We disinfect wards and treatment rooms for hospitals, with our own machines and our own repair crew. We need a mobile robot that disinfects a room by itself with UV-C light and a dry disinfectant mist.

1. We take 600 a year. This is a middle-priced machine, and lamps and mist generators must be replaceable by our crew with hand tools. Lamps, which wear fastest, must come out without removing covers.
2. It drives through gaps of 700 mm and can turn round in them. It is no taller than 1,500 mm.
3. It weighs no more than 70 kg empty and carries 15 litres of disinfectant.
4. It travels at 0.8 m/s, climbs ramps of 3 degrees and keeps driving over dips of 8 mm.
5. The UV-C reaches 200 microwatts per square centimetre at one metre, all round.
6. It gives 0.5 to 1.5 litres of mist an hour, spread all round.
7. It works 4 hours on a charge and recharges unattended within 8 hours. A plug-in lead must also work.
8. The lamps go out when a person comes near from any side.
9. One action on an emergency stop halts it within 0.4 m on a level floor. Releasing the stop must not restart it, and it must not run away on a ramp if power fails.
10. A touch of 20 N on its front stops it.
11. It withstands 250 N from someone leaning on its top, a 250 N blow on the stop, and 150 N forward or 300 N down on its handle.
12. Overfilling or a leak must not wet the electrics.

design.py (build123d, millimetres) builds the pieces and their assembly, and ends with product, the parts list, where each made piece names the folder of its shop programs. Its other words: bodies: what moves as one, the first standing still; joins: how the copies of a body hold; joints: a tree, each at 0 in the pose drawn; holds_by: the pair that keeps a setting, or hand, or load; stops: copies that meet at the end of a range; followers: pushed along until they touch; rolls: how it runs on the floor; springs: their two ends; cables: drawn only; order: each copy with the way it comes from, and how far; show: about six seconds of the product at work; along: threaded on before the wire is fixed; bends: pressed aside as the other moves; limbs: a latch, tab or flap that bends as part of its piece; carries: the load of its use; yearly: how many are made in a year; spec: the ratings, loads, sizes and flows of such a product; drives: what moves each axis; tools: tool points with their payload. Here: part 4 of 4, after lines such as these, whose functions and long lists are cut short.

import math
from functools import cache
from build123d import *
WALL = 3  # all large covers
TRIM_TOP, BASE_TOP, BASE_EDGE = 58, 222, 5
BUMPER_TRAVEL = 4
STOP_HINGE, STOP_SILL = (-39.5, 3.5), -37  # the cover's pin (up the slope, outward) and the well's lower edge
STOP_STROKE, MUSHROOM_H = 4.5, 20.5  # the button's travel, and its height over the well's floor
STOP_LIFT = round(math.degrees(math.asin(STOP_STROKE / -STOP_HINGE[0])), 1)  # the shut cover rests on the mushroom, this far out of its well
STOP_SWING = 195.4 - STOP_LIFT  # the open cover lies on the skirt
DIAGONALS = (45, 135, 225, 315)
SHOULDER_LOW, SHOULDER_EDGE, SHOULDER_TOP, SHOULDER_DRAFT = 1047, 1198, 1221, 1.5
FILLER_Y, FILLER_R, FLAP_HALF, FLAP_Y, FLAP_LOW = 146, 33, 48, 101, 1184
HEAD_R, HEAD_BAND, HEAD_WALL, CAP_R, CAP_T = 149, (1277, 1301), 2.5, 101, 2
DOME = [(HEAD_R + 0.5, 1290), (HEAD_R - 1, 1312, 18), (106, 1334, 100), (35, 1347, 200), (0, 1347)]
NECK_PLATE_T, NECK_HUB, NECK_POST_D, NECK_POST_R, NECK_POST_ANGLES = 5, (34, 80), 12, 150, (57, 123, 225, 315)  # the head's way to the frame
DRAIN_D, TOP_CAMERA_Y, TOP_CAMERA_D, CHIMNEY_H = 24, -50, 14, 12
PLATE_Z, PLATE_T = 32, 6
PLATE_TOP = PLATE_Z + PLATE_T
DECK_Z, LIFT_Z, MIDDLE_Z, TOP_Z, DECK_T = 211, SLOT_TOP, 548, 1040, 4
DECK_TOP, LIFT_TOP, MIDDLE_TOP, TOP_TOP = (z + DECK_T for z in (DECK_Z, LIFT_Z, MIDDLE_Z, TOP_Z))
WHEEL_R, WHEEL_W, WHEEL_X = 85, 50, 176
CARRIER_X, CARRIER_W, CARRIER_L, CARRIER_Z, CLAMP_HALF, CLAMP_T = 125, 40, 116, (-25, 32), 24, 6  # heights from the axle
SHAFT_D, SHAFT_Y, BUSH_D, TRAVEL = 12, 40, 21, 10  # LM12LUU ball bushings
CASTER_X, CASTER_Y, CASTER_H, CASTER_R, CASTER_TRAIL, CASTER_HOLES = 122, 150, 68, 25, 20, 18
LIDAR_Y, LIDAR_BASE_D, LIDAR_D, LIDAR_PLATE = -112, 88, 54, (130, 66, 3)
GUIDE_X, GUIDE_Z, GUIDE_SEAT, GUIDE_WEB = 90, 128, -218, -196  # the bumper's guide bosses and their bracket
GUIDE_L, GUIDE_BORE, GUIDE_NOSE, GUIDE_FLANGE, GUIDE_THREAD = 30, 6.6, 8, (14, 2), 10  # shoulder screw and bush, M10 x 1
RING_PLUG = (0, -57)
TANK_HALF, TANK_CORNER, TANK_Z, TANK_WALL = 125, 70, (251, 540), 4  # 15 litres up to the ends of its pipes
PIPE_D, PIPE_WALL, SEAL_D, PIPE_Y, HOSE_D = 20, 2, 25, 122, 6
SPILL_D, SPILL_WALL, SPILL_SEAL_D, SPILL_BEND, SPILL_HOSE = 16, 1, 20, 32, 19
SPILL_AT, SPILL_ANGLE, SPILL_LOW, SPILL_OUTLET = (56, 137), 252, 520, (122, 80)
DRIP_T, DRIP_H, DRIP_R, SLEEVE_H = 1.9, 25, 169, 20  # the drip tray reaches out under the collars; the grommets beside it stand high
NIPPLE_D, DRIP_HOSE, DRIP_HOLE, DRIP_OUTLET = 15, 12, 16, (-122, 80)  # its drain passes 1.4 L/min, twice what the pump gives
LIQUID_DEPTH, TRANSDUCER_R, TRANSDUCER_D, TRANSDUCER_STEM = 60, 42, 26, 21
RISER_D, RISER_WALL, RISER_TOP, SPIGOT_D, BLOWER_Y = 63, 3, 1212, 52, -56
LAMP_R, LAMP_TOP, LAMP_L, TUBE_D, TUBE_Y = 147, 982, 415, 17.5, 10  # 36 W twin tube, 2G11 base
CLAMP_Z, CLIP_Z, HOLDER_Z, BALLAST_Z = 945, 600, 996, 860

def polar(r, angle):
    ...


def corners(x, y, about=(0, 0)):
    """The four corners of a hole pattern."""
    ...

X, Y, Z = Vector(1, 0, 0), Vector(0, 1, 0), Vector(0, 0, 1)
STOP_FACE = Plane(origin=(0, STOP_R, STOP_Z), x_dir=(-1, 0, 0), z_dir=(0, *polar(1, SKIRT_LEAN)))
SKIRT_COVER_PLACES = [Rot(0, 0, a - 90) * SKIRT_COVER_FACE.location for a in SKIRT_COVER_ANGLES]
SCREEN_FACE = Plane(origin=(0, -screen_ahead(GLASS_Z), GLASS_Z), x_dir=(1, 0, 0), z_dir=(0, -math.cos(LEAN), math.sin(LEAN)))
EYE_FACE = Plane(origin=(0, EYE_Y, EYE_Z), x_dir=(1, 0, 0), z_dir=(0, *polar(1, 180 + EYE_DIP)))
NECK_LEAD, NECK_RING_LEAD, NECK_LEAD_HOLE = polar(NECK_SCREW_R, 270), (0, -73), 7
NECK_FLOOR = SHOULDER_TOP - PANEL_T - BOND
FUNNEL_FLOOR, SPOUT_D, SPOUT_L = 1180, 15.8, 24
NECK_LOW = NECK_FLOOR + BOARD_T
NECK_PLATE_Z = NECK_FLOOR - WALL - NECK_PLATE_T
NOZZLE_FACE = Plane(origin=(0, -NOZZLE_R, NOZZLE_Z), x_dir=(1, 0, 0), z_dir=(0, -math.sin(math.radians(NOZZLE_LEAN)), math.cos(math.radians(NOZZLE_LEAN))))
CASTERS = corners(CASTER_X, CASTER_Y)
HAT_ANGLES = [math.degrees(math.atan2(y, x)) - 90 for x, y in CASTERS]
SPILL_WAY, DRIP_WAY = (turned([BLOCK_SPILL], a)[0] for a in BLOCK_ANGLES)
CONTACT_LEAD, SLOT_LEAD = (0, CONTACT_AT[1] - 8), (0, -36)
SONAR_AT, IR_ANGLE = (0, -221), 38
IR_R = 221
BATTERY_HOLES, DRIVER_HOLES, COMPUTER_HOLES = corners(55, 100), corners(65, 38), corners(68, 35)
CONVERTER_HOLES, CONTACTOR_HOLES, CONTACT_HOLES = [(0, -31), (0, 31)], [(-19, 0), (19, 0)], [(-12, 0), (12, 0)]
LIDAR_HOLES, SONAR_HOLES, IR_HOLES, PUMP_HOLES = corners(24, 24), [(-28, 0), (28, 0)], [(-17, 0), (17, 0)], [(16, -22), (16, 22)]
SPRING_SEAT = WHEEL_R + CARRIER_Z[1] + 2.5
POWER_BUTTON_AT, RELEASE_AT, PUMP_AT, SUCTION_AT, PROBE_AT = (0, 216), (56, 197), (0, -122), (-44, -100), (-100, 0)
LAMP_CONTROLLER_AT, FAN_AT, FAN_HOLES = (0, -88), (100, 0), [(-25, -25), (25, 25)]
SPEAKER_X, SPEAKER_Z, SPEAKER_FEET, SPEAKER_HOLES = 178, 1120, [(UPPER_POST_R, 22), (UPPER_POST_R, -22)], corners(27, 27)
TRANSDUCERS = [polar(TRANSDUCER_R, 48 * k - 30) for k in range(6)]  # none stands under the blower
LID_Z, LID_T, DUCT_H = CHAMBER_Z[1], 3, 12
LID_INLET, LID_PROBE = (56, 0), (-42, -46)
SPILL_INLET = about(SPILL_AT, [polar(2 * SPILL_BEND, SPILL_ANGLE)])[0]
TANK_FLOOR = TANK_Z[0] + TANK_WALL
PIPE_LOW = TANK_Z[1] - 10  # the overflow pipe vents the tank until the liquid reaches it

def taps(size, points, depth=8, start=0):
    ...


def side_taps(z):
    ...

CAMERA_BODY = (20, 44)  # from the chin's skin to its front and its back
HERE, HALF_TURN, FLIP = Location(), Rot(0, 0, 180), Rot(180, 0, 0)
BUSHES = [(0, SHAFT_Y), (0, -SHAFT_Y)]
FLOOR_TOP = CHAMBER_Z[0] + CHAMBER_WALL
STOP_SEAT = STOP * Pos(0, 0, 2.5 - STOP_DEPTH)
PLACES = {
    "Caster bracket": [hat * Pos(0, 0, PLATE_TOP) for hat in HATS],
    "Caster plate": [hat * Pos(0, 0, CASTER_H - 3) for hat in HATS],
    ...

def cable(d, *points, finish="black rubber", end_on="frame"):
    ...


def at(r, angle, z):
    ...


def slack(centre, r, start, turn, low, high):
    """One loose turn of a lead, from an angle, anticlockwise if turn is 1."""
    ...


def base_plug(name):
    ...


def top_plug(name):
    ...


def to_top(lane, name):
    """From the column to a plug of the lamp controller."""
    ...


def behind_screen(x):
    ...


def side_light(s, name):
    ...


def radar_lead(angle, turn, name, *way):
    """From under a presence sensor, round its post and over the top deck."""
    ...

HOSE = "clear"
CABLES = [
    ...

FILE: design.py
    *(cable(3, *base_plug(name), *((s * x, y, z) for x, y, z in ((44, -139, 166), (64, -150, 150), (64, -152, 96), (78, -152, 82), (92, -149, 96), (92, -144, 170), (104, -141, 192))), at(196, 270 + s * (IR_ANGLE + 1), 197), at(IR_R - 6, 270 + s * IR_ANGLE, 198)) for s, name in ((-1, "in1"), (1, "in5"))),
    side_light(-1, "out2"), side_light(1, "out2"),
    cable(2.5, *base_plug("out3"), (-1, -80, 166), *slack((24, -60), 26, 180, -1, 172, 181), (-1, -44, 185), (*SLOT_LEAD, 197), (*SLOT_LEAD, DECK_Z - 4), (*SLOT_LEAD, BASE_TOP + 8), (0, SLOT_LEAD[1] - 6, LIFT_Z - 5), (0, LIDAR_Y - RING_PLUG[1] + 2, LIFT_Z - 4.2)),
    # Column, shoulder and head
    cable(3, (36, PUMP_AT[1], MIDDLE_TOP + 40), (36, -118, 620), (16, -114, LID_Z), (-12, -90, LID_Z + 80), *to_top(0, "out1")),
    cable(2.5, (-20, BLOWER_Y, LID_Z + 27), (-30, BLOWER_Y, LID_Z + 33), (-44, -56, LID_Z + 80), *to_top(1, "out2")),
    cable(2.5, (FAN_AT[0] - 30, -10, TOP_TOP + 8), (56, -18, 1058), (34, -48, 1086), (0, -60, 1088), *top_plug("out2")[::-1]),
    cable(3, (0, RING_PLUG[1] - 2, NECK_LOW + 2), (0, -68.5, NECK_LOW + 3.2), (*NECK_RING_LEAD, NECK_FLOOR + 0.5), (*NECK_RING_LEAD, NECK_FLOOR - WALL), (*NECK_RING_LEAD, NECK_PLATE_Z), (*NECK_RING_LEAD, 1200), *slack((36, -76), 34, 200, 1, 1184, 1160), (6, -82, 1120), *top_plug("out3")[::-1]),
    cable(2.5, at(100, 220, BALLAST_Z + 75), at(92, 218, BALLAST_Z + 90), *to_top(2, "out4")[1:]),
    cable(2.5, (*TRANSDUCERS[5], FLOOR_TOP - 20), (-52, -26, 562), (-88, -30, 576), (-96, -30, LID_Z - 10), (-80, -34, LID_Z + 60), *to_top(3, "out5")),
    cable(3, (*PROBE_AT, TANK_Z[1] + 4), (*PROBE_AT, 600), (-98, -10, LID_Z), (-80, -26, LID_Z + 80), *to_top(4, "in1")),
    cable(2.5, *top_plug("in1"), (-14, -114, TOP_TOP + 36), *top_plug("in3")[::-1]),  # the upper float's pair
    cable(3, (*LID_PROBE, LID_Z + LID_T + 4), (*LID_PROBE, LID_Z + 50), *to_top(5, "in2")),
    *(radar_lead(a, s * 7, "in5", (50 + 2 * s, 40, 1072), (62 + 2 * s, -40, 1072), (56 + 2 * s, -98, 1078), (38, -112, 1083)) for a, s in zip(NECK_POST_ANGLES[:2], (1, -1))),
    *(radar_lead(a, s * 7, "in4", (-s * 40, -128, 1078), (14 - s * 10, -120, 1083)) for a, s in zip(NECK_POST_ANGLES[2:], (1, -1))),
    cable(4, *(EYE_FACE.from_local_coords((36, 0, -CAMERA_BODY[1] - back)) for back in (0, 20)), (32, -132, 1112), (22, -132, 1122), *behind_screen(16)),
    cable(3, (0, TOP_CAMERA_Y, DOME[-1][1] - 22), (0, -46, 1290), *((*NECK_LEAD, z) for z in (1260, 1240, 1224, NECK_PLATE_Z, 1200)), (0, -90, 1128), *behind_screen(0)),
    *(cable(3, (s * (SPEAKER_X - 22), 0, SPEAKER_Z), (s * 138, -6, SPEAKER_Z + 2), *slack((s * 102, -44), 26, 90 - 90 * s, -s, 1132, 1148), (s * 110, -84, 1142), (s * 68, -120, 1128), *behind_screen(s * 52)) for s in (1, -1)),
    # The pump lifts from the tank's floor to the chamber, whose overflow runs back; it is stopped if the chamber's float isn't up in 3 minutes.
    cable(HOSE_D, (*SUCTION_AT, TANK_Z[0] + 8), *((*SUCTION_AT, z) for z in (400, 510, 545, 580, 604)), (-30, -115, 627), (-16, PUMP_AT[1] - 8, MIDDLE_TOP + 54), finish=HOSE),
    cable(HOSE_D, (-16, PUMP_AT[1] + 8, MIDDLE_TOP + 54), (-14, -113, 630), (18, -92, LID_Z - 10), (44, -56, LID_Z + 42), (LID_INLET[0], -14, LID_Z + 42), (*LID_INLET, LID_Z + 18), (*LID_INLET, LID_Z + 6), (*LID_INLET, LID_Z - 8), finish=HOSE),
    # The spill hose, silicone 15 x 19, is stretched over pipe and valve.
    cable(SPILL_HOSE, (*SPILL_AT, SPILL_LOW), (*SPILL_AT, 490), (59, 136.5, 440), (84, 140, 372), (118, 141, 318), *((*SPILL_WAY, z) for z in (LIFT_TOP + SLEEVE_H + 16, LIFT_TOP + SLEEVE_H, DECK_Z, DECK_Z - 10)), (126, 110, 134), (*SPILL_OUTLET, 74), (*SPILL_OUTLET, PLATE_TOP + 22), finish=HOSE),
    cable(DRIP_HOSE, *((*DRIP_WAY, z) for z in (LIFT_TOP, DECK_Z, DECK_Z - 8)), (-176, 60, 170), (-146, 79, 140), (-125, 81, 100), *((*DRIP_OUTLET, z) for z in (60, PLATE_TOP + 4, PLATE_Z - 8)), finish=HOSE),
]


# ---------------------------------------------------------------- The product

CASTER = "twin-wheel swivel plate caster 50 mm, 50 kg"
HUB_MOTOR = "brushless hub motor 6.5 inch, 48 V 150 W, 5 N m, with Hall sensors, 1024-line encoder and solid tyre"
CONTACTS = "sprung two-pole dock contact block 60 V 10 A"
LIDAR = "rotating lidar scanner 360 degrees, 5 V 2 W"
SONAR = "ultrasonic range sensor 40 kHz, 5 V"
STOP_BUTTON = f"emergency stop button 22 mm, two NC contacts, short body, spring-loaded, trips with 32 N at 3 of {STOP_STROKE} mm, twist release"
SWITCH = "lever microswitch 28 x 16, 5 A"
UV_LAMP = "twin-tube UV-C lamp 36 W, 254 nm, 2G11"
ATOMISER = "ultrasonic atomiser 1.7 MHz, 24 V 20 W, with oscillator and push-in seal"
TANK_SWITCH = "float switch, PP, 280 long, two floats, with push-in seal"
CHAMBER_SWITCH = "float switch, PP, 120 long, with push-in seal"
SCREEN = "7 inch touchscreen computer 12 V 8 W"


def made(name, material, finish):
    return name, {"folder": name.lower().replace(" ", "_"), "material": material, "finish": finish}


def bought(name, what, **more):
    return name, {"bought": what, **more}


def every(*names):
    return [f"{name}-{k + 1}" for name in names for k in range(len(PLACES.get(name, [HERE])))]


def share(k, parts, *names):
    """The k-th of equal shares of each piece's copies."""
    return [c for name in names for c in every(name)[k * len(every(name)) // parts : (k + 1) * len(every(name)) // parts]]


def pairs(first, second, how):
    """Joins each copy of the second piece to its share of the first's."""
    hosts = every(second)
    return [[c, host, how] for k, host in enumerate(hosts) for c in share(k, len(hosts), first)]


def put(pieces, way=None, travel=40):
    names = [c for p in ([pieces] if isinstance(pieces, str) else pieces) for c in ([p] if p[-1].isdigit() and "-" in p or p[0] == "@" else every(p))]
    return {"put": names} if way is None else {"put": names, "from": [round(c, 4) for c in way], "travel": travel}


def led(pieces, *moves):
    """A way in of several straight moves, from the place outward."""
    return {**put(pieces), "path": [[round(c, 3) for c in move] for move in moves]}


def drive_in(names, travel=30):
    """Each screw comes along its own axis; those that share a way go in one step."""
    steps = {}
    for copy in put(names)["put"]:
        name, _, number = copy.rpartition("-")
        steps.setdefault(tuple(round(c, 4) + 0.0 for c in Plane(PLACES[name][int(number) - 1]).z_dir), []).append(copy)
    return [put(group, way, travel) for way, group in steps.items()]


def group(name, steps, way, travel):
    return [{"group": name, "steps": steps}, put(f"@{name}", way, travel)]


SIDES = (("left", 1), ("right", -1))  # as the robot looks ahead
MOTOR_FIXED = ("Hub motor stator", "Hub motor winding", "Hub motor encoder", "Hub motor bearing")
MOTOR_TURNING = ("Hub motor rotor", "Hub motor magnets", "Hub motor tyre")


def caster_steps(k):
    mine, open_end = lambda *names: share(k, 4, *names), Vector(*polar(40, HAT_ANGLES[k] + 90))
    return group(f"caster {k + 1}", [
        put(mine("Caster bracket")), put(mine("Caster nut"), Z), put(mine("Base post"), Z), put(mine("Base post screw"), -Z),
        put(mine("Caster plate", "Caster fork", "Caster wheel"), -Z, 70), *(led(screw, -Z * 9, open_end * math.copysign(1, y)) for screw, (_, y) in zip(mine("Caster screw"), corners(1, 1))),
    ], Z, 200)


def wheel_steps(k):
    mine = lambda *names: share(k, 2, *names)
    return group(f"{SIDES[k][0]} wheel", [
        put(mine("Wheel carrier")), put(mine("Ball bushing"), Z, 65), put(mine(*MOTOR_FIXED, *MOTOR_TURNING), -Z, 60),
        put(mine("Axle cap"), -Z), put(mine("Axle screw"), -Z),
    ], Z, 230)


def trim_steps(k):
    mine, out = lambda *names: share(k, 2, *names), X * SIDES[k][1]
    return group(f"{SIDES[k][0]} trim", [
        put(mine("Base trim")), put(mine("Side lens"), -out), put(mine("Side disc"), out), put(f"Light ring-{k + 1}", -out), put(mine("Side ring screw"), -out),
    ], Z, 200)


def lamp_steps(k):
    """In service the window's three guard rods are unscrewed at their feet and taken out through their keyholes; the straps come off, and the lamp is unplugged downward."""
    mine, out = lambda *names: share(k, 4, *names), Vector(*polar(1, DIAGONALS[k]))
    lamp = group(f"lamp {k + 1}", [put(mine("UV lamp", "UV lamp base")), put(mine("Lamp holder"), Z), put(mine("Lamp clamp"), -Z, 400), put(mine("Lamp clip"), -Z, 60)], out, 80)
    return group(f"lamp unit {k + 1}", [
        put(mine("Reflector")), put(mine("Reflector nut"), -Z, 15), put(mine("Ballast"), -out), put(mine("Ballast screw"), out, 70), *lamp, put(mine("Lamp screw"), -out),
    ], -Z, 40)


def atomiser_step(copy, x, y):
    """An atomiser goes in under the chamber from between two reflectors. In service shoulder and column sleeve lift off, and all else stays."""
    out = X * math.copysign(1, x)
    return led(copy, -Z * 12, out * (100 - abs(x)) + Y * y / 4, Y * (-38 - 1.25 * y), out * 120)


STOP_OUT = STOP_FACE.z_dir
ORDER = [  # screws that clamp metal to metal are set with thread lock
    put("Bottom plate"), put("Guide shaft", Z), put("Shaft washer", -Z), put("Shaft screw", -Z), put("Rebound buffer", Z, 180),
    put(["Lead grommet-2", "Drip grommet-2", "Spill valve"], Z), put("Contactor", Z, 60), put("Contactor screw", -Z),
    put(["Contact block", "Dock contact"], -Z), put("Contact block screw", -Z), put("Antistatic chain", -Z), put("Chain screw", -Z),
    *(step for k in range(4) for step in caster_steps(k)), put("Caster bracket screw", Z),
    *group("electronics", [
        put("Electronics tray"), put(every("Tray standoff")[:8], -Z, 15), put(every("Tray standoff")[8:], -Y, 15), put("Wheel driver", Z, 60), put("Driver screw", -Z),
        put(["Relay board", "Controller board-1"], Z), put(every("Board screw")[:8], Z), put("Power board", Y), put(every("Board screw")[8:12], Y),
    ], Z, 180),
    put("Tray screw", Z, 100),
    *wheel_steps(0), *wheel_steps(1), put("Spring washer", Z, 100), put("Wheel spring", Z, 100),

    *trim_steps(0), *trim_steps(1), put("Trim screw", Z, 15),
    *group("base deck", [
        put("Base deck"), put("Buffer post", -Z), put(every("Deck screw")[:2], Z), put("Bump stop", -Z),
        put(["Block nut", "Lead grommet-1", "Hose grommet-1", "Drip grommet-1", *share(0, 2, "Harness grommet")], -Z), put("Trim stay", -Z), put("Stay screw", -Z),
        *group("lidar", [put("Lidar plate"), put(["Lidar base", "Lidar head"], Z), put("Lidar screw", -Z)], -Z, 40),
        put(["Computer", "Converter 12 V", "Converter 24 V", "Ultrasonic sensor", "Ultrasonic can", "Infrared sensor"], -Z), put("Sensor screw", -Z), put("Cover pad", Z),
        *group("bumper mount", [put("Bumper bracket"), put(["Bumper bush", "Bracket grommet"], -Y), put("Bush nut", Y), put(["Bumper switch", "Bumper switch lever"], Z), put("Switch screw", Z)], -Z, 110),
        put("Hanger screw", -Z), put("Bumper guide", Y, 45), put("Bumper spring", -Y), put("Bumper washer", -Y),
        *group("front shell", [put("Front shell"), put(["Red window right-1", "Red window left-1"], -Y)], -Y, 260),
        *group("bumper", [put("Bumper"), put(["Upper rib", "Lower rib"], -Y), put("Bumper insert", Y)], -Y, 180),  # the guides are screwed home on the bench
    ], Z, 180),
    put(every("Deck screw")[2:], Z),  # 25 N press the deck down while the wheels hang; the carriers have set the shafts' tops
    *group("rear shell", [put("Rear shell"), put(["Red window right-2", "Red window left-2"], Y), put("Charging socket", Y), put("Socket nut", -Y)], Y, 260),
    put("Rim", -Z), put("Base cover", Z), put("Cover washer", Z), put("Cover screw", Z), put(["Slot post", "Slot block"], Z),
    *group("lifting deck", [
        put("Lifting deck"), put("Lower post", Z), put(share(0, 2, "Lower post screw"), -Z), put("Power button", -Z), put(every("Sleeve grommet")[:3], Z),
        put("Brake release", Z), put("Brake release nut", -Z),
        put("Slot ring washer", -Z), put("Light ring-3", -Z), put("Slot ring screw", -Z),
    ], Z, 40),
    put(["Tie screw", "Block screw"], Z, 60), put("Drip tray", Z, 310), put("Drip nipple", Z),
    *group("tank", [put("Tank"), put(every("Pipe seal")[:2] + ["Hose seal-1", "Spill seal"], Z), put(["Tank level switch", "Tank switch seal"], Z, 290)], Z, 310),
    *drive_in(share(0, 2, "Collar washer"), 10),
    *group("skirt", [
        put("Skirt"),
        *group("stop button", [put("Stop well"), put(["Emergency stop button", "Emergency stop mushroom"], STOP_OUT, 65), put("Stop button nut", -STOP_OUT)], -STOP_OUT, 30),
        put("Stop cover", STOP_OUT), put("Stop cover pin", X), *(put(copy, -Plane(place).z_dir, 20) for copy, place in zip(every("Skirt cover"), SKIRT_COVER_PLACES)),
    ], Z, 310),
    *drive_in(share(0, 2, "Collar screw")), *drive_in(share(1, 2, "Collar washer"), 10), put("Flare", Z, 90), *drive_in(share(1, 2, "Collar screw")),
    *group("middle deck", [
        put("Middle deck"), put("Reflector dowel", Z), put(["Upper post", "Chamber pillar", "Pump"], Z), put(share(0, 2, "Upper post screw") + ["Pillar screw"], -Z), put("Tank pad", -Z),
        put(["Pump screw", *every("Hose grommet")[1:], *every("Sleeve grommet")[3:]], Z),
    ], Z, 40),
    put(share(1, 2, "Lower post screw"), Z), put("Spill pipe", Z),
    *group("chamber", [put("Chamber"), put("Transducer seal", -Z), put("Overflow pipe", -Z, 90), put("Overflow cup", Z, 140)], Z, 540),
    put("Chamber O-ring", Z, 350),
    *group("chamber lid", [put("Chamber lid"), put(["Chamber level switch", "Chamber switch seal"], Z, 130), put(["Mist blower", "Hose seal-2"], Z), put("Blower screw", Z), put("Riser", Z), put("Riser seal", Z)], Z, 420),
    put("Lid screw", Z),
    *group("lamp deck", [
        put("Top deck"), put(["Deck standoff", "Handle bracket nut"], -Z, 15), put(["Pipe seal-3", *share(1, 2, "Harness grommet")], Z), put("Neck post", Z), put("Neck post screw", -Z),
        *(step for k in range(4) for step in lamp_steps(k)), put("Reflector screw", Z),
        put(["Controller board-2", "Cooling fan"], Z), put(every("Board screw")[12:] + ["Fan screw"], Z),
    ], Z, 670),
    put(share(1, 2, "Upper post screw"), Z), put("Guard rod", Z, 510), put("Rod nut", Z), put("Filler pipe", Z, 810), put("Filler sleeve", Z),
    *(atomiser_step(copy, *p) for copy, p in zip(every("Transducer"), TRANSDUCERS)),
    *group("column sleeve", [put("Lower band"), put("Column half-1", -Y), put("Column half-2", Y), put("Upper band", Z)], Z, 700),
    put("Band screw", Z), *drive_in("Presence sensor", 15), *drive_in("Presence sensor screw", 15), put("Speaker bracket", Z), put("Speaker bracket screw", Z, 20),
    put("Speaker-1", -X, 15), put("Speaker-2", X, 15), *drive_in("Speaker screw"),
    *group("shoulder", [  # it lifts off whole, with head, screen and handle, after six screws
        put("Shoulder shell"), put("Funnel", -Z), put("Filler plug", Z, 60), put("Filler flap", Z), put("Ring lead seal", -Z), put("Light ring-4", Z), put("Neck O-ring", Z), put("Neck diffuser", Z),
        *group("head", [
            put("Head bowl"), put("Camera lead seal", Z), put("Head band", Z), put("Head top", Z), *drive_in("Nozzle"),
            *group("head cap", [put("Head cap"), put("Top camera", Z)], Z, 40), put("Drain plug", Z),
        ], Z, 50),
        put("Neck plate", -Z, 180), put(["Neck screw", "Neck grommet"], -Z), put("Handle", Y, 150),
        put(["Handle bracket left", "Handle bracket right"], -Z, 110), *drive_in("Handle screw"),
        *group("screen", [put("Screen pod"), put("Screen panel", SCREEN_FACE.z_dir), put(["Touchscreen", "Touchscreen bezel"], SCREEN_FACE.z_dir)], -Y, 220),
        put("Stereo camera", -EYE_FACE.z_dir, 40), put("Camera screw", Y),
    ], Z, 180),
    *drive_in("Shoulder screw"), put("Handle bracket screw", Z, 190), put("Access plug", Z),
    put("Waist tongue-1", X), put("Waist tongue-2", -X), put("Waist rear", Y, 200), put("Waist front", -Y, 200), *drive_in("Waist screw"),
    *group("battery", [put("Battery hatch"), put("Battery", Z), put("Battery screw", -Z)], -Z, 110), put("Hatch screw", -Z),
]

# "press" stands also for nuts and standoffs that are clinched, inserts that are melted in, a pin whose grooves bite,
# rubber seals, grommets and barbed studs that are pushed in, and the plugs, which a hand pulls out to fill, to drain and to reach a screw;
# "glue" stands also for self-adhesive pads, retaining compound, and the foam tape under the touchscreen
JOINS = [
    ["Rim-1", "Bottom plate-1", "glue"], ["Drip tray-1", "Lifting deck-1", "glue"], ["Dock contact-1", "Contact block-1", "press"],
    *pairs("Ball bushing", "Wheel carrier", "glue"), *pairs("Rebound buffer", "Bottom plate", "glue"), *pairs("Bump stop", "Buffer post", "glue"),
    *pairs("Tray standoff", "Electronics tray", "press"), *pairs("Deck standoff", "Top deck", "press"), *pairs("Cover pad", "Base deck", "glue"), *pairs("Tank pad", "Middle deck", "glue"),
    *pairs("Side lens", "Base trim", "glue"), *pairs("Side disc", "Side lens", "glue"),
    *([f"Red window {hand}-{k + 1}", shell, "glue"] for hand in ("right", "left") for k, shell in enumerate(("Front shell-1", "Rear shell-1"))),
    *pairs("Caster nut", "Caster bracket", "press"), *pairs("Block nut", "Base deck", "press"), *pairs("Handle bracket nut", "Top deck", "press"),
    *([c, f"{deck} deck-1", "press"] for c, deck in zip(every("Harness grommet", "Sleeve grommet"), ["Base"] * 2 + ["Top"] * 2 + ["Lifting"] * 3 + ["Middle"] * 2)),
    ["Drip grommet-1", "Base deck-1", "press"], ["Drip grommet-2", "Bottom plate-1", "press"], ["Drip nipple-1", "Drip tray-1", "press"], ["Drip nipple-1", "Lifting deck-1", "press"],
    ["Ring lead seal-1", "Shoulder shell-1", "press"], ["Neck grommet-1", "Neck plate-1", "press"], *pairs("Bracket grommet", "Bumper bracket", "press"),
    *([c, f"Lower post-{k % 4 + 1}", "glue"] for k, c in enumerate(every("Collar washer"))), ["Overflow cup-1", "Overflow pipe-1", "weld"],
    ["Lead grommet-1", "Base deck-1", "press"], ["Lead grommet-2", "Bottom plate-1", "press"], *pairs("Access plug", "Shoulder shell", "press"),
    *([c, f"{deck} deck-1", "press"] for c, deck in zip(every("Hose grommet"), ("Base", "Middle", "Middle"))),
    ["Hose seal-1", "Tank-1", "press"], ["Hose seal-2", "Chamber lid-1", "press"], ["Chamber O-ring-1", "Chamber-1", "press"], ["Riser seal-1", "Riser-1", "press"], ["Camera lead seal-1", "Head bowl-1", "press"],
    *pairs("Bumper insert", "Bumper", "press"), ["Upper rib-1", "Bumper-1", "glue"], ["Lower rib-1", "Bumper-1", "glue"],
    ["Pipe seal-1", "Tank-1", "press"], ["Pipe seal-2", "Tank-1", "press"], ["Pipe seal-3", "Top deck-1", "press"], ["Tank switch seal-1", "Tank-1", "press"],
    ["Overflow pipe-1", "Chamber-1", "weld"], ["Overflow pipe-1", "Pipe seal-1", "press"], ["Filler pipe-1", "Pipe seal-2", "press"], ["Filler pipe-1", "Pipe seal-3", "press"], ["Filler sleeve-1", "Filler pipe-1", "press"],
    ["Spill seal-1", "Tank-1", "press"], ["Spill pipe-1", "Spill seal-1", "press"], ["Spill valve-1", "Bottom plate-1", "press"],
    *pairs("Transducer seal", "Chamber", "press"), ["Chamber switch seal-1", "Chamber lid-1", "press"], ["Riser-1", "Chamber lid-1", "weld"],
    ["Stop well-1", "Skirt-1", "glue"], *pairs("Skirt cover", "Skirt", "glue"), ["Stop cover pin-1", "Stop well-1", "press"], *pairs("Waist tongue", "Waist rear", "glue"),
    *pairs("Reflector dowel", "Middle deck", "press"), *pairs("Reflector nut", "Reflector", "press"), *pairs("UV lamp", "Lamp clamp", "clamp"), *pairs("UV lamp", "Lamp clip", "clamp"),
    *pairs("Column half", "Lower band", "glue"), *pairs("Column half", "Upper band", "glue"),
    ["Screen pod-1", "Shoulder shell-1", "glue"], ["Screen panel-1", "Screen pod-1", "glue"], ["Touchscreen bezel-1", "Screen panel-1", "glue"],
    ["Funnel-1", "Shoulder shell-1", "glue"], ["Filler plug-1", "Funnel-1", "press"], ["Filler flap-1", "Shoulder shell-1", "press"], ["Neck diffuser-1", "Shoulder shell-1", "glue"],
    ["Head band-1", "Head bowl-1", "glue"], ["Head top-1", "Head band-1", "glue"], ["Head cap-1", "Head top-1", "glue"], *pairs("Nozzle", "Head top", "glue"),
    ["Drain plug-1", "Head cap-1", "press"], ["Top camera-1", "Head cap-1", "glue"],
]

product = {
    "name": "UV-C and dry-mist disinfection mobile robot",
    "yearly": 600,
    "pieces": dict([
        made("Bottom plate", "mild steel S235", "zinc steel"),
        made("Rim", "rubber EPDM", "black rubber"),
        made("Caster bracket", "mild steel S235", "zinc steel"),
        bought("Caster plate", CASTER, finish="zinc steel", grams=90),
        bought("Caster nut", "CLINCH M5"),
        bought("Caster fork", CASTER, finish="zinc steel", grams=90),
        bought("Caster wheel", CASTER, finish="dark grey rubber", grams=70, material="TPU"),
        bought("Caster screw", "ISO7380 M5x8"),
        bought("Caster bracket screw", "ISO7380 M5x8"),
        made("Base post", "aluminium 6061-T6", "aluminium"),
        bought("Base post screw", "ISO7380 M6x16"),
        made("Guide shaft", "hardened shaft steel", "steel"),
        bought("Shaft washer", "ISO7089 M6"),
        bought("Shaft screw", "ISO7380 M6x16"),
        made("Rebound buffer", "rubber NR", "black rubber"),
        made("Wheel carrier", "aluminium 6061-T6", "aluminium"),
        bought("Ball bushing", "linear ball bushing LM12LUU", finish="steel", grams=80),
        bought("Spring washer", "ISO7089 M12"),
        made("Wheel spring", "spring steel", "steel"),
        made("Axle cap", "mild steel S235", "zinc steel"),
        bought("Axle screw", "ISO4762 M5x16"),
        bought("Hub motor stator", HUB_MOTOR, finish="steel", grams=1050),
        bought("Hub motor winding", HUB_MOTOR, finish="copper", grams=330),
        bought("Hub motor encoder", HUB_MOTOR, finish="green plastic", grams=20),
        bought("Hub motor bearing", HUB_MOTOR, finish="steel", grams=30),
        bought("Hub motor rotor", HUB_MOTOR, finish="aluminium", grams=600),
        bought("Hub motor magnets", HUB_MOTOR, finish="blackened steel", grams=440),
        bought("Hub motor tyre", HUB_MOTOR, finish="black rubber", grams=450, material="rubber"),
        bought("Battery", "lithium-ion battery 48 V 15 Ah, 13S, with protection board and thermistor", finish="#2f5fa8 plastic", grams=5500, threads=taps(5, BATTERY_HOLES)),
        bought("Battery screw", "ISO7380 M5x10"),
        made("Battery hatch", "mild steel S235", "zinc steel"),
        bought("Hatch screw", "ISO7380 M5x8"),
        made("Electronics tray", "aluminium 5052-H32", "aluminium"),
        bought("Tray screw", "ISO7380 M5x8"),
        bought("Tray standoff", "STANDOFF M3x8"),
        bought("Wheel driver", "dual hub motor servo driver 48 V, 2 x 15 A, RS-485, with stop and enable inputs", finish="blackened steel", grams=550, threads=taps(4, DRIVER_HOLES)),
        bought("Driver screw", "ISO7380 M4x8"),
        made("Power board", "FR4", "green plastic"),
        made("Relay board", "FR4", "green plastic"),
        made("Controller board", "FR4", "green plastic"),
        bought("Board screw", "ISO7380 M3x6"),
        bought("Contactor", "DC contactor 48 V 30 A with mirror contact, coil 12 V 3 W with suppressor", finish="black plastic", grams=180, threads=taps(4, CONTACTOR_HOLES)),
        bought("Contactor screw", "ISO7380 M4x12"),
        bought("Contact block", CONTACTS, finish="black plastic", grams=50),
        bought("Dock contact", CONTACTS, finish="brass", grams=55),
        bought("Contact block screw", "ISO7380 M4x16"),
        bought("Antistatic chain", "antistatic drag chain with ring lug", finish="steel", grams=2),
        bought("Chain screw", "ISO7380 M4x6"),
        made("Base trim", "ABS", "#4a4c4e plastic"),
        bought("Trim screw", "ISO7380 M4x8"),
        made("Side lens", "PC", "#39b4ee plastic"),
        made("Side disc", "ABS", "white plastic"),
        made("Light ring", "FR4", "white plastic"),
        bought("Side ring screw", "TAPPING 2.9x9.5"),
        made("Base deck", "mild steel S235", "zinc steel"),
        made("Buffer post", "aluminium 6061-T6", "aluminium"),
        bought("Bump stop", "FOOT 12x4"),
        bought("Deck screw", "ISO7380 M6x16"),
        bought("Computer", "fanless navigation computer 12 V 25 W with Wi-Fi and inertial sensor", finish="dark grey paint", grams=700),
        bought("Converter 12 V", "DC converter 48 V to 12 V, 120 W", finish="aluminium", grams=300),
        bought("Converter 24 V", "DC converter 48 V to 24 V, 240 W", finish="aluminium", grams=300),
        bought("Hanger screw", "ISO7380 M4x8"),
        made("Lidar plate", "mild steel S235", "zinc steel"),
        made("Trim stay", "mild steel S235", "zinc steel"),
        bought("Stay screw", "ISO7380 M4x10"),
        bought("Block nut", "CLINCH M5"),
        bought("Harness grommet", "open cable grommet 20 x 24", finish="black rubber", grams=2, material="rubber EPDM"),
        bought("Sleeve grommet", "sleeved cable grommet 20 x 24, 20 high", finish="black rubber", grams=5, material="rubber EPDM"),
        bought("Drip grommet", "open cable grommet 12 x 16", finish="black rubber", grams=1, material="rubber EPDM"),
        bought("Lead grommet", "open cable grommet 6 x 10", finish="black rubber", grams=0.5, material="rubber EPDM"),
        bought("Lidar base", LIDAR, finish="black plastic", grams=90, threads=taps(3, LIDAR_HOLES, 6)),
        bought("Lidar head", LIDAR, finish="#10303c plastic", grams=90),
        bought("Lidar screw", "ISO7380 M3x8"),
        bought("Ultrasonic sensor", SONAR, finish="black plastic", grams=24),
        bought("Ultrasonic can", SONAR, finish="aluminium", grams=3),
        bought("Infrared sensor", "infrared range sensor 5 V", finish="black plastic", grams=18),
        bought("Sensor screw", "ISO7380 M3x6"),
        made("Bumper bracket", "mild steel S235", "zinc steel"),
        made("Bumper", "PC-ABS", "white paint"),
        made("Upper rib", "rubber EPDM", "white plastic"),
        made("Lower rib", "rubber EPDM", "white plastic"),
        bought("Bumper insert", "INSERT M5x7"),
        bought("Bumper washer", "ISO7089 M5"),
        bought("Bumper guide", "shoulder screw ISO 7379 6 x 30, M5", finish="blackened steel", grams=9, threads=[{"male": True, "d": 5, "pitch": 0.8, "from": [0, 0, 0], "to": [0, 0, -9]}]),
        made("Bumper spring", "spring steel", "steel"),
        made("Bumper bush", "brass C360", "brass"),
        bought("Bush nut", "ISO4035 M10x1"),
        bought("Bracket grommet", "open cable grommet 12 x 16", finish="black rubber", grams=1, material="rubber EPDM"),
        bought("Bumper switch", SWITCH, finish="black plastic", grams=7),
        bought("Bumper switch lever", SWITCH, finish="steel", material="spring steel", flexible=True),
        bought("Switch screw", "ISO4762 M3x14"),
        made("Front shell", "ABS", "white paint"),
        made("Rear shell", "ABS", "white paint"),
        made("Red window right", "PC", "#8c0f14 plastic"),
        made("Red window left", "PC", "#8c0f14 plastic"),
        bought("Charging socket", "charging socket M12, 60 V 5 A, with silicone cover", finish="light grey plastic", grams=14, threads=[{"male": True, "d": 12, "pitch": 1, "from": [0, 0, 0], "to": [0, 0, -16]}]),
        bought("Socket nut", "ISO4035 M12x1"),
        made("Base cover", "ABS", "white plastic"),
        bought("Cover pad", "FOOT 12x4"),
        bought("Cover washer", "large washer ISO 7093 M4", finish="stainless steel", grams=0.8),
        bought("Cover screw", "ISO4017 M4x12", finish="stainless steel"),
        made("Slot post", "aluminium 6061-T6", "black paint"),
        made("Slot block", "aluminium 6061-T6", "white paint"),
        made("Lifting deck", "mild steel S235", "dark grey paint"),
        bought("Tie screw", "ISO4762 M6x50"),
        bought("Block screw", "ISO4762 M5x40"),
        bought("Slot ring washer", "NYLON M3"),
        bought("Slot ring screw", "ISO7380 M3x5"),
        bought("Power button", "latching push button M16, 48 V 3 A", finish="stainless steel", grams=18, threads=[{"male": True, "d": 16, "pitch": 1, "from": [0, 0, 0], "to": [0, 0, -12]}]),
        bought("Brake release", "latching push button 22 mm, five NC contacts, 60 V 10 A", finish="black plastic", grams=70, threads=[{"male": True, "d": 22, "pitch": 1, "from": [0, 0, 0], "to": [0, 0, -DECK_T - 3]}]),
        bought("Brake release nut", "thin panel nut M22 x 1", finish="black plastic", grams=1, threads=[{"male": False, "d": 22, "pitch": 1, "from": [0, 0, 0], "to": [0, 0, 2.5]}]),
        made("Lower post", "aluminium 6061-T6", "aluminium"),
        bought("Lower post screw", "ISO7380 M6x16"),
        made("Drip tray", "ABS", "grey plastic"),
        bought("Drip nipple", "push-in drain sleeve 12 x 15", finish="black rubber", grams=2, material="rubber EPDM"),
        made("Tank", "HDPE", "#e9e6d8 plastic"),
        bought("Pipe seal", "push-in pipe seal 20 x 25", finish="black rubber", grams=3, material="rubber EPDM"),
        bought("Tank level switch", TANK_SWITCH, finish="white plastic", grams=24, material="PP"),
        bought("Tank switch seal", TANK_SWITCH, finish="black rubber", grams=1, material="rubber EPDM"),
        made("Skirt", "ABS", "#b4b6b8 paint"),
        made("Skirt cover", "ABS", "#b4b6b8 paint"),
        made("Flare", "ABS", "white paint"),
        bought("Collar washer", "self-adhesive foam rubber washer 4 x 11 x 2.4", finish="black rubber", grams=0.1, material="rubber EPDM"),
        bought("Collar screw", "ISO7380 M4x12"),
        made("Waist front", "ABS", "#b4b6b8 paint"),
        made("Waist rear", "ABS", "#b4b6b8 paint"),
        made("Waist tongue", "PA12", "grey plastic"),
        bought("Waist screw", "TAPPING 2.9x13"),
        made("Stop well", "ABS", "#f2c200 plastic"),
        made("Stop cover", "ABS", "#c0281e plastic"),  # red on yellow, as an emergency stop is known by
        bought("Stop cover pin", "grooved pin ISO 8745 2 x 24", finish="stainless steel", grams=0.6),
        bought("Emergency stop button", STOP_BUTTON, finish="red plastic", grams=22, threads=[{"male": True, "d": 22, "pitch": 1, "from": [0, 0, 0], "to": [0, 0, -12]}]),
        bought("Emergency stop mushroom", STOP_BUTTON, finish="red plastic", grams=8),
        bought("Stop button nut", "panel nut M22 x 1", finish="black plastic", grams=3, threads=[{"male": False, "d": 22, "pitch": 1, "from": [0, 0, 0], "to": [0, 0, 5]}]),
        made("Middle deck", "aluminium 5052-H32", "aluminium"),
        bought("Tank pad", "FOOT 20x8"),
        bought("Hose grommet", "open cable grommet 20 x 24", finish="black rubber", grams=2, material="rubber EPDM"),
        made("Spill pipe", "stainless steel 304", "stainless steel"),
        bought("Spill seal", "push-in pipe seal 16 x 20", finish="black rubber", grams=2, material="rubber EPDM"),
        bought("Spill valve", "push-in duckbill drain valve 16 x 20, 5 mbar", finish="black rubber", grams=5, material="rubber EPDM"),
        made("Upper post", "aluminium 6061-T6", "aluminium"),
        bought("Upper post screw", "ISO7380 M6x16"),
        made("Chamber pillar", "aluminium 6061-T6", "aluminium"),
        bought("Pillar screw", "ISO7380 M4x10"),
        bought("Pump", "diaphragm pump 12 V 4 W, 0.6 L/min, PP and EPDM", finish="black plastic", grams=130),
        bought("Pump screw", "ISO7380 M4x8"),
        bought("Hose seal", "push-in hose seal 6 x 10", finish="black rubber", grams=0.5, material="rubber EPDM"),
        made("Chamber", "PP", "#e9e6d8 plastic"),
        bought("Transducer", ATOMISER, finish="stainless steel", grams=52),
        bought("Transducer seal", ATOMISER, finish="black rubber", grams=3, material="rubber EPDM"),
        made("Overflow pipe", "PP", "grey plastic"),
        made("Overflow cup", "PP", "grey plastic"),
        bought("Chamber O-ring", "ORING 150x3.5", material="rubber FKM"),
        made("Chamber lid", "PP", "#e9e6d8 plastic"),
        bought("Lid screw", "ISO7380 M4x12", finish="stainless steel"),
        bought("Chamber level switch", CHAMBER_SWITCH, finish="white plastic", grams=11, material="PP"),
        bought("Chamber switch seal", CHAMBER_SWITCH, finish="black rubber", grams=1, material="rubber EPDM"),
        bought("Mist blower", "fan 40 x 20, 12 V 3 W, IP68", finish="black plastic", grams=35),
        bought("Blower screw", "TAPPING 2.9x32"),
        made("Riser", "PP", "grey plastic"),
        bought("Riser seal", "push-in pipe seal 52 x 57", finish="black rubber", grams=6, material="rubber EPDM"),
        made("Filler pipe", "PP", "grey plastic"),
        made("Filler sleeve", "rubber EPDM", "black rubber"),
        made("Reflector", "aluminium 1050-H14", "polished aluminium"),
        bought("Reflector dowel", "ISO2338 4x10"),
        bought("Reflector nut", "CLINCH M4"),
        bought("Reflector screw", "ISO7380 M4x8"),
        bought("UV lamp", UV_LAMP, finish="#8fd0ff plastic", grams=80, material="glass"),
        bought("UV lamp base", UV_LAMP, finish="aluminium", grams=25),
        bought("Lamp holder", "lamp holder 2G11, side mounting", finish="#27506e plastic", grams=30, threads=side_taps(HOLDER_Z - LAMP_TOP)),
        bought("Lamp clamp", "twin-tube lamp clamp 2G11", finish="#14486e plastic", grams=14, threads=side_taps(0)),
        bought("Lamp clip", "twin-tube lamp clip 2G11", finish="clear", grams=8, threads=side_taps(0)),
        bought("Lamp screw", "ISO7380 M4x10"),
        bought("Ballast", "electronic ballast 48 V DC for a 36 W lamp", finish="white paint", grams=190, threads=taps(4, [(65, 0), (-65, 0)])),
        bought("Ballast screw", "ISO7380 M4x6"),
        made("Top deck", "aluminium 5052-H32", "aluminium"),
        bought("Deck standoff", "STANDOFF M3x10"),
        made("Neck post", "aluminium 6061-T6", "aluminium"),
        bought("Neck post screw", "ISO7380 M6x16"),
        bought("Presence sensor", "radar presence sensor 24 GHz, 5 V 0.1 W, 120 degrees, 6 m, with NC output", finish="black plastic", grams=12),
        bought("Presence sensor screw", "ISO7380 M3x8"),
        made("Guard rod", "stainless steel 304", "stainless steel"),
        bought("Rod nut", "ISO10511 M3"),
        made("Lower band", "ABS", "#b4b6b8 plastic"),
        made("Column half", "ABS", "white paint"),
        made("Upper band", "ABS", "#b4b6b8 plastic"),
        bought("Band screw", "ISO7380 M4x8"),
        bought("Cooling fan", "fan 60 x 15, 12 V 2 W", finish="black plastic", grams=45),
        bought("Fan screw", "ISO7380 M4x20"),
        made("Speaker bracket", "aluminium 5052-H32", "aluminium"),
        bought("Speaker bracket screw", "ISO7380 M4x6"),
        bought("Speaker", "loudspeaker 66 mm, 8 ohm 5 W", finish="black plastic", grams=110, threads=taps(3, SPEAKER_HOLES, 6)),
        bought("Speaker screw", "ISO7380 M3x6"),
        made("Handle bracket left", "mild steel S235", "zinc steel"),
        made("Handle bracket right", "mild steel S235", "zinc steel"),
        bought("Handle bracket nut", "CLINCH M5"),
        bought("Handle bracket screw", "ISO7380 M5x10"),
        bought("Access plug", "blanking plug 12 mm", finish="white plastic", grams=0.6, material="silicone"),
        made("Handle", "aluminium 6063-T6", "white paint"),
        bought("Handle screw", "ISO4762 M6x16"),
        bought("Stereo camera", "stereo depth camera on a tilted mount, USB, 5 V 2 W", finish="black plastic", grams=75),
        bought("Camera screw", "TAPPING 2.9x9.5"),
        made("Shoulder shell", "ABS", "white paint"),
        bought("Shoulder screw", "TAPPING 2.9x9.5"),
        made("Screen pod", "ABS", "white paint"),
        made("Screen panel", "ABS", "#b4b6b8 plastic"),
        bought("Touchscreen bezel", SCREEN, finish="black plastic", grams=25),
        bought("Touchscreen", SCREEN, finish="#3a3d40 plastic", grams=320),
        made("Funnel", "ABS", "white plastic"),
        made("Filler plug", "silicone", "light grey plastic"),
        made("Filler flap", "silicone", "white plastic"),
        made("Neck diffuser", "PC", "#b9bfd6 plastic"),
        made("Head bowl", "ABS", "white paint"),
        bought("Neck O-ring", "ORING 95x2", material="rubber FKM"),
        bought("Ring lead seal", "push-in cable seal 3 x 5", finish="black rubber", grams=0.2, material="rubber EPDM"),
        made("Neck plate", "aluminium 5052-H32", "aluminium"),
        bought("Neck grommet", "open cable grommet 4 x 7", finish="black rubber", grams=0.3, material="rubber EPDM"),
        bought("Neck screw", "TAPPING 2.9x19"),
        made("Head band", "ABS", "#b4b6b8 plastic"),
        made("Head top", "ABS", "white paint"),
        made("Head cap", "ABS", "#c9cbcd plastic"),
        made("Nozzle", "ABS", "#c4c6c8 plastic"),
        made("Drain plug", "silicone", "light grey plastic"),
        bought("Camera lead seal", "push-in cable seal 3 x 5", finish="black rubber", grams=0.2, material="rubber EPDM"),
        bought("Top camera", "sealed barrel camera 14 mm, USB, 5 V 1 W", finish="black plastic", grams=12),
    ]),
    "bodies": {  # lidar head, fan wheels and the motors' outer bearing rings turn too, and the other buttons move
        "frame": ["Bottom plate-1"],
        **{f"{side} carrier": share(k, 2, "Wheel carrier", "Ball bushing", "Spring washer", "Axle cap", "Axle screw", *MOTOR_FIXED) for k, (side, _) in enumerate(SIDES)},
        **{f"{side} wheel": share(k, 2, *MOTOR_TURNING) for k, (side, _) in enumerate(SIDES)},
        **{f"caster fork {k}": [f"Caster fork-{k}"] for k in range(1, 5)},
        **{f"caster wheel {k}": [f"Caster wheel-{k}"] for k in range(1, 5)},
        "bumper": every("Bumper", "Upper rib", "Lower rib", "Bumper insert", "Bumper washer", "Bumper guide"),
        "stop cover": ["Stop cover-1"],
        "stop button": ["Emergency stop mushroom-1"],
    },
    "joins": JOINS,
    "joints": [  # the suspensions' negative half is droop into a dip; on a flat floor it stays at 0
        *({"name": f"{side} suspension", "type": "slide", "on": "frame", "moves": f"{side} carrier", "at": [s * CARRIER_X, 0, WHEEL_R], "axis": [0, 0, 1], "range": [-TRAVEL, TRAVEL]} for side, s in SIDES),
        *({"name": f"{side} wheel", "type": "hinge", "on": f"{side} carrier", "moves": f"{side} wheel", "at": [s * WHEEL_X, 0, WHEEL_R], "axis": [1, 0, 0]} for side, s in SIDES),
        *({"name": f"caster swivel {k}", "type": "hinge", "on": "frame", "moves": f"caster fork {k}", "at": [x, y, CASTER_H - 10], "axis": [0, 0, 1]} for k, (x, y) in enumerate(CASTERS, 1)),
        *({"name": f"caster wheel {k}", "type": "hinge", "on": f"caster fork {k}", "moves": f"caster wheel {k}", "at": [x, y + CASTER_TRAIL, CASTER_R], "axis": [1, 0, 0]} for k, (x, y) in enumerate(CASTERS, 1)),
        {"name": "bumper", "type": "slide", "on": "frame", "moves": "bumper", "at": [0, GUIDE_WEB, GUIDE_Z], "axis": [0, 1, 0], "range": [0, BUMPER_TRAVEL]},
        {"name": "stop cover", "type": "hinge", "on": "frame", "moves": "stop cover", "at": list(STOP_FACE.from_local_coords((0, *STOP_HINGE))), "axis": [-1, 0, 0], "range": [-STOP_LIFT, STOP_SWING], "holds_by": "hand"},
        {"name": "stop button", "type": "slide", "on": "frame", "moves": "stop button", "at": list(STOP_SEAT.position), "axis": list(STOP_OUT), "range": [-STOP_STROKE, 0]},
    ],
    "followers": [{"joint": "stop button", "between": ["Emergency stop mushroom-1", "Stop cover-1"], "toward": 1}],  # by the button's own spring
    "stops": [
        *({"joint": f"{side} suspension", "at": TRAVEL, "between": [f"Wheel carrier-{k + 1}", f"Bump stop-{k + 1}"]} for k, (side, _) in enumerate(SIDES)),
        *({"joint": f"{side} suspension", "at": -TRAVEL, "between": [f"Wheel carrier-{k + 1}", f"Rebound buffer-{2 * k + 1}"]} for k, (side, _) in enumerate(SIDES)),
        {"joint": "bumper", "at": 0, "between": ["Bumper guide-1", "Bumper bush-1"]},
        {"joint": "bumper", "at": BUMPER_TRAVEL, "between": ["Bumper washer-1", "Bumper bush-1"]},
        {"joint": "bumper", "at": BUMPER_TRAVEL, "between": ["Bumper-1", "Bumper bracket-1"]},
        {"joint": "stop cover", "at": -STOP_LIFT, "between": ["Stop cover-1", "Stop well-1"]},
        {"joint": "stop cover", "at": STOP_SWING, "between": ["Stop cover-1", "Skirt-1"]},
    ],
    # The flap is lifted until it nears the head, and its tip curls on from there
    "limbs": [{"name": "filler flap", "of": "Filler flap-1", "box": [[-60, FLAP_Y + 11, 1170], [60, 210, 1230]], "at": [0, FLAP_Y + 11, SHOULDER_TOP + 2], "axis": [1, 0, 0], "range": [0, 45]}],
    "springs": [
        *({"copy": f"Wheel spring-{2 * k + j + 1}", "from": [f"{side} carrier", [s * CARRIER_X, s * y, SPRING_SEAT]], "to": ["frame", [s * CARRIER_X, s * y, DECK_Z]]} for k, (side, s) in enumerate(SIDES) for j, (_, y) in enumerate(BUSHES)),
        *({"copy": f"Bumper spring-{k + 1}", "from": ["bumper", [s * GUIDE_X, GUIDE_SEAT + 1, GUIDE_Z]], "to": ["frame", [s * GUIDE_X, GUIDE_WEB - GUIDE_FLANGE[1], GUIDE_Z]]} for k, (_, s) in enumerate(SIDES)),
    ],
    "bends": [[lever, "Bumper-1"] for lever in every("Bumper switch lever")],
    "drives": [{"joint": f"{side} wheel", "by": [f"Hub motor stator-{k + 1}", f"Hub motor rotor-{k + 1}"], "rated": 5, "peak": 12, "speed": 540} for k, (side, _) in enumerate(SIDES)],
    "rolls": {"along": [0, -1, 0], "wheels": [[f"{side} wheel", f"Hub motor tyre-{k + 1}"] for k, (side, _) in enumerate(SIDES)] + [[f"caster wheel {k}", f"Caster wheel-{k}"] for k in range(1, 5)]},
    "tools": [{"on": "Tank-1", "at": [0, 0, TANK_Z[0] + TANK_WALL], "payload_kg": 15}],
    "carries": [{"on": ["Tank-1"], "newtons": 150}],
    "cables": CABLES,
    "order": ORDER,
    "show": [
        {"move": {"roll": 500}, "seconds": 1.6},
        {"light": True, "seconds": 1},
        {"move": {"bumper": BUMPER_TRAVEL, "left suspension": 5, "right suspension": 5}, "seconds": 0.5},
        {"move": {"bumper": 0, "left suspension": 0, "right suspension": 0, **{f"caster swivel {k}": 180 for k in range(1, 5)}}, "seconds": 0.7},
        {"move": {"roll": 0}, "seconds": 1.4},
        {"move": {"stop cover": -STOP_LIFT}, "seconds": 0.3},
        {"move": {"stop cover": 110, "filler flap": 45}, "seconds": 1},
    ],
    "spec": {
        "size": [500, None, 1350], "grams": 60000, "volts": 48,
        "watts": 150, "run_hours": 4,
        "loads": [
            {"on": "Handle-1", "newtons": 150, "way": [0, -1, 0]}, {"on": "Handle-1", "newtons": 300, "way": [0, 0, -1]},
            {"on": "Head band-1", "newtons": 250, "way": [0, 0, -1], "at": [0, -HEAD_R, HEAD_BAND[1]]},  # somebody leans on the head
        ],
        "flows": [
            {"of": "water", "bar": 0, "in": [0, PIPE_Y, FUNNEL_FLOOR - 12], "out": [0, PIPE_Y, TANK_FLOOR + 25], "bore": 11},  # filling
            {"of": "water", "bar": 0, "in": [*SPILL_INLET, PIPE_LOW + 5], "out": [*SPILL_AT, SPILL_LOW + 5], "bore": 13},  # spill
            {"of": "water", "bar": 0, "in": [0, 0, FLOOR_TOP + LIQUID_DEPTH - 5], "out": [0, 0, PIPE_LOW + 5], "bore": 15},  # overflow
            {"of": "air", "bar": 0, "in": [0, BLOWER_Y, LID_Z - 5], "out": list(NOZZLE_FACE.from_local_coords((0, 0, -3))), "bore": 8},  # mist
        ],
    },
}
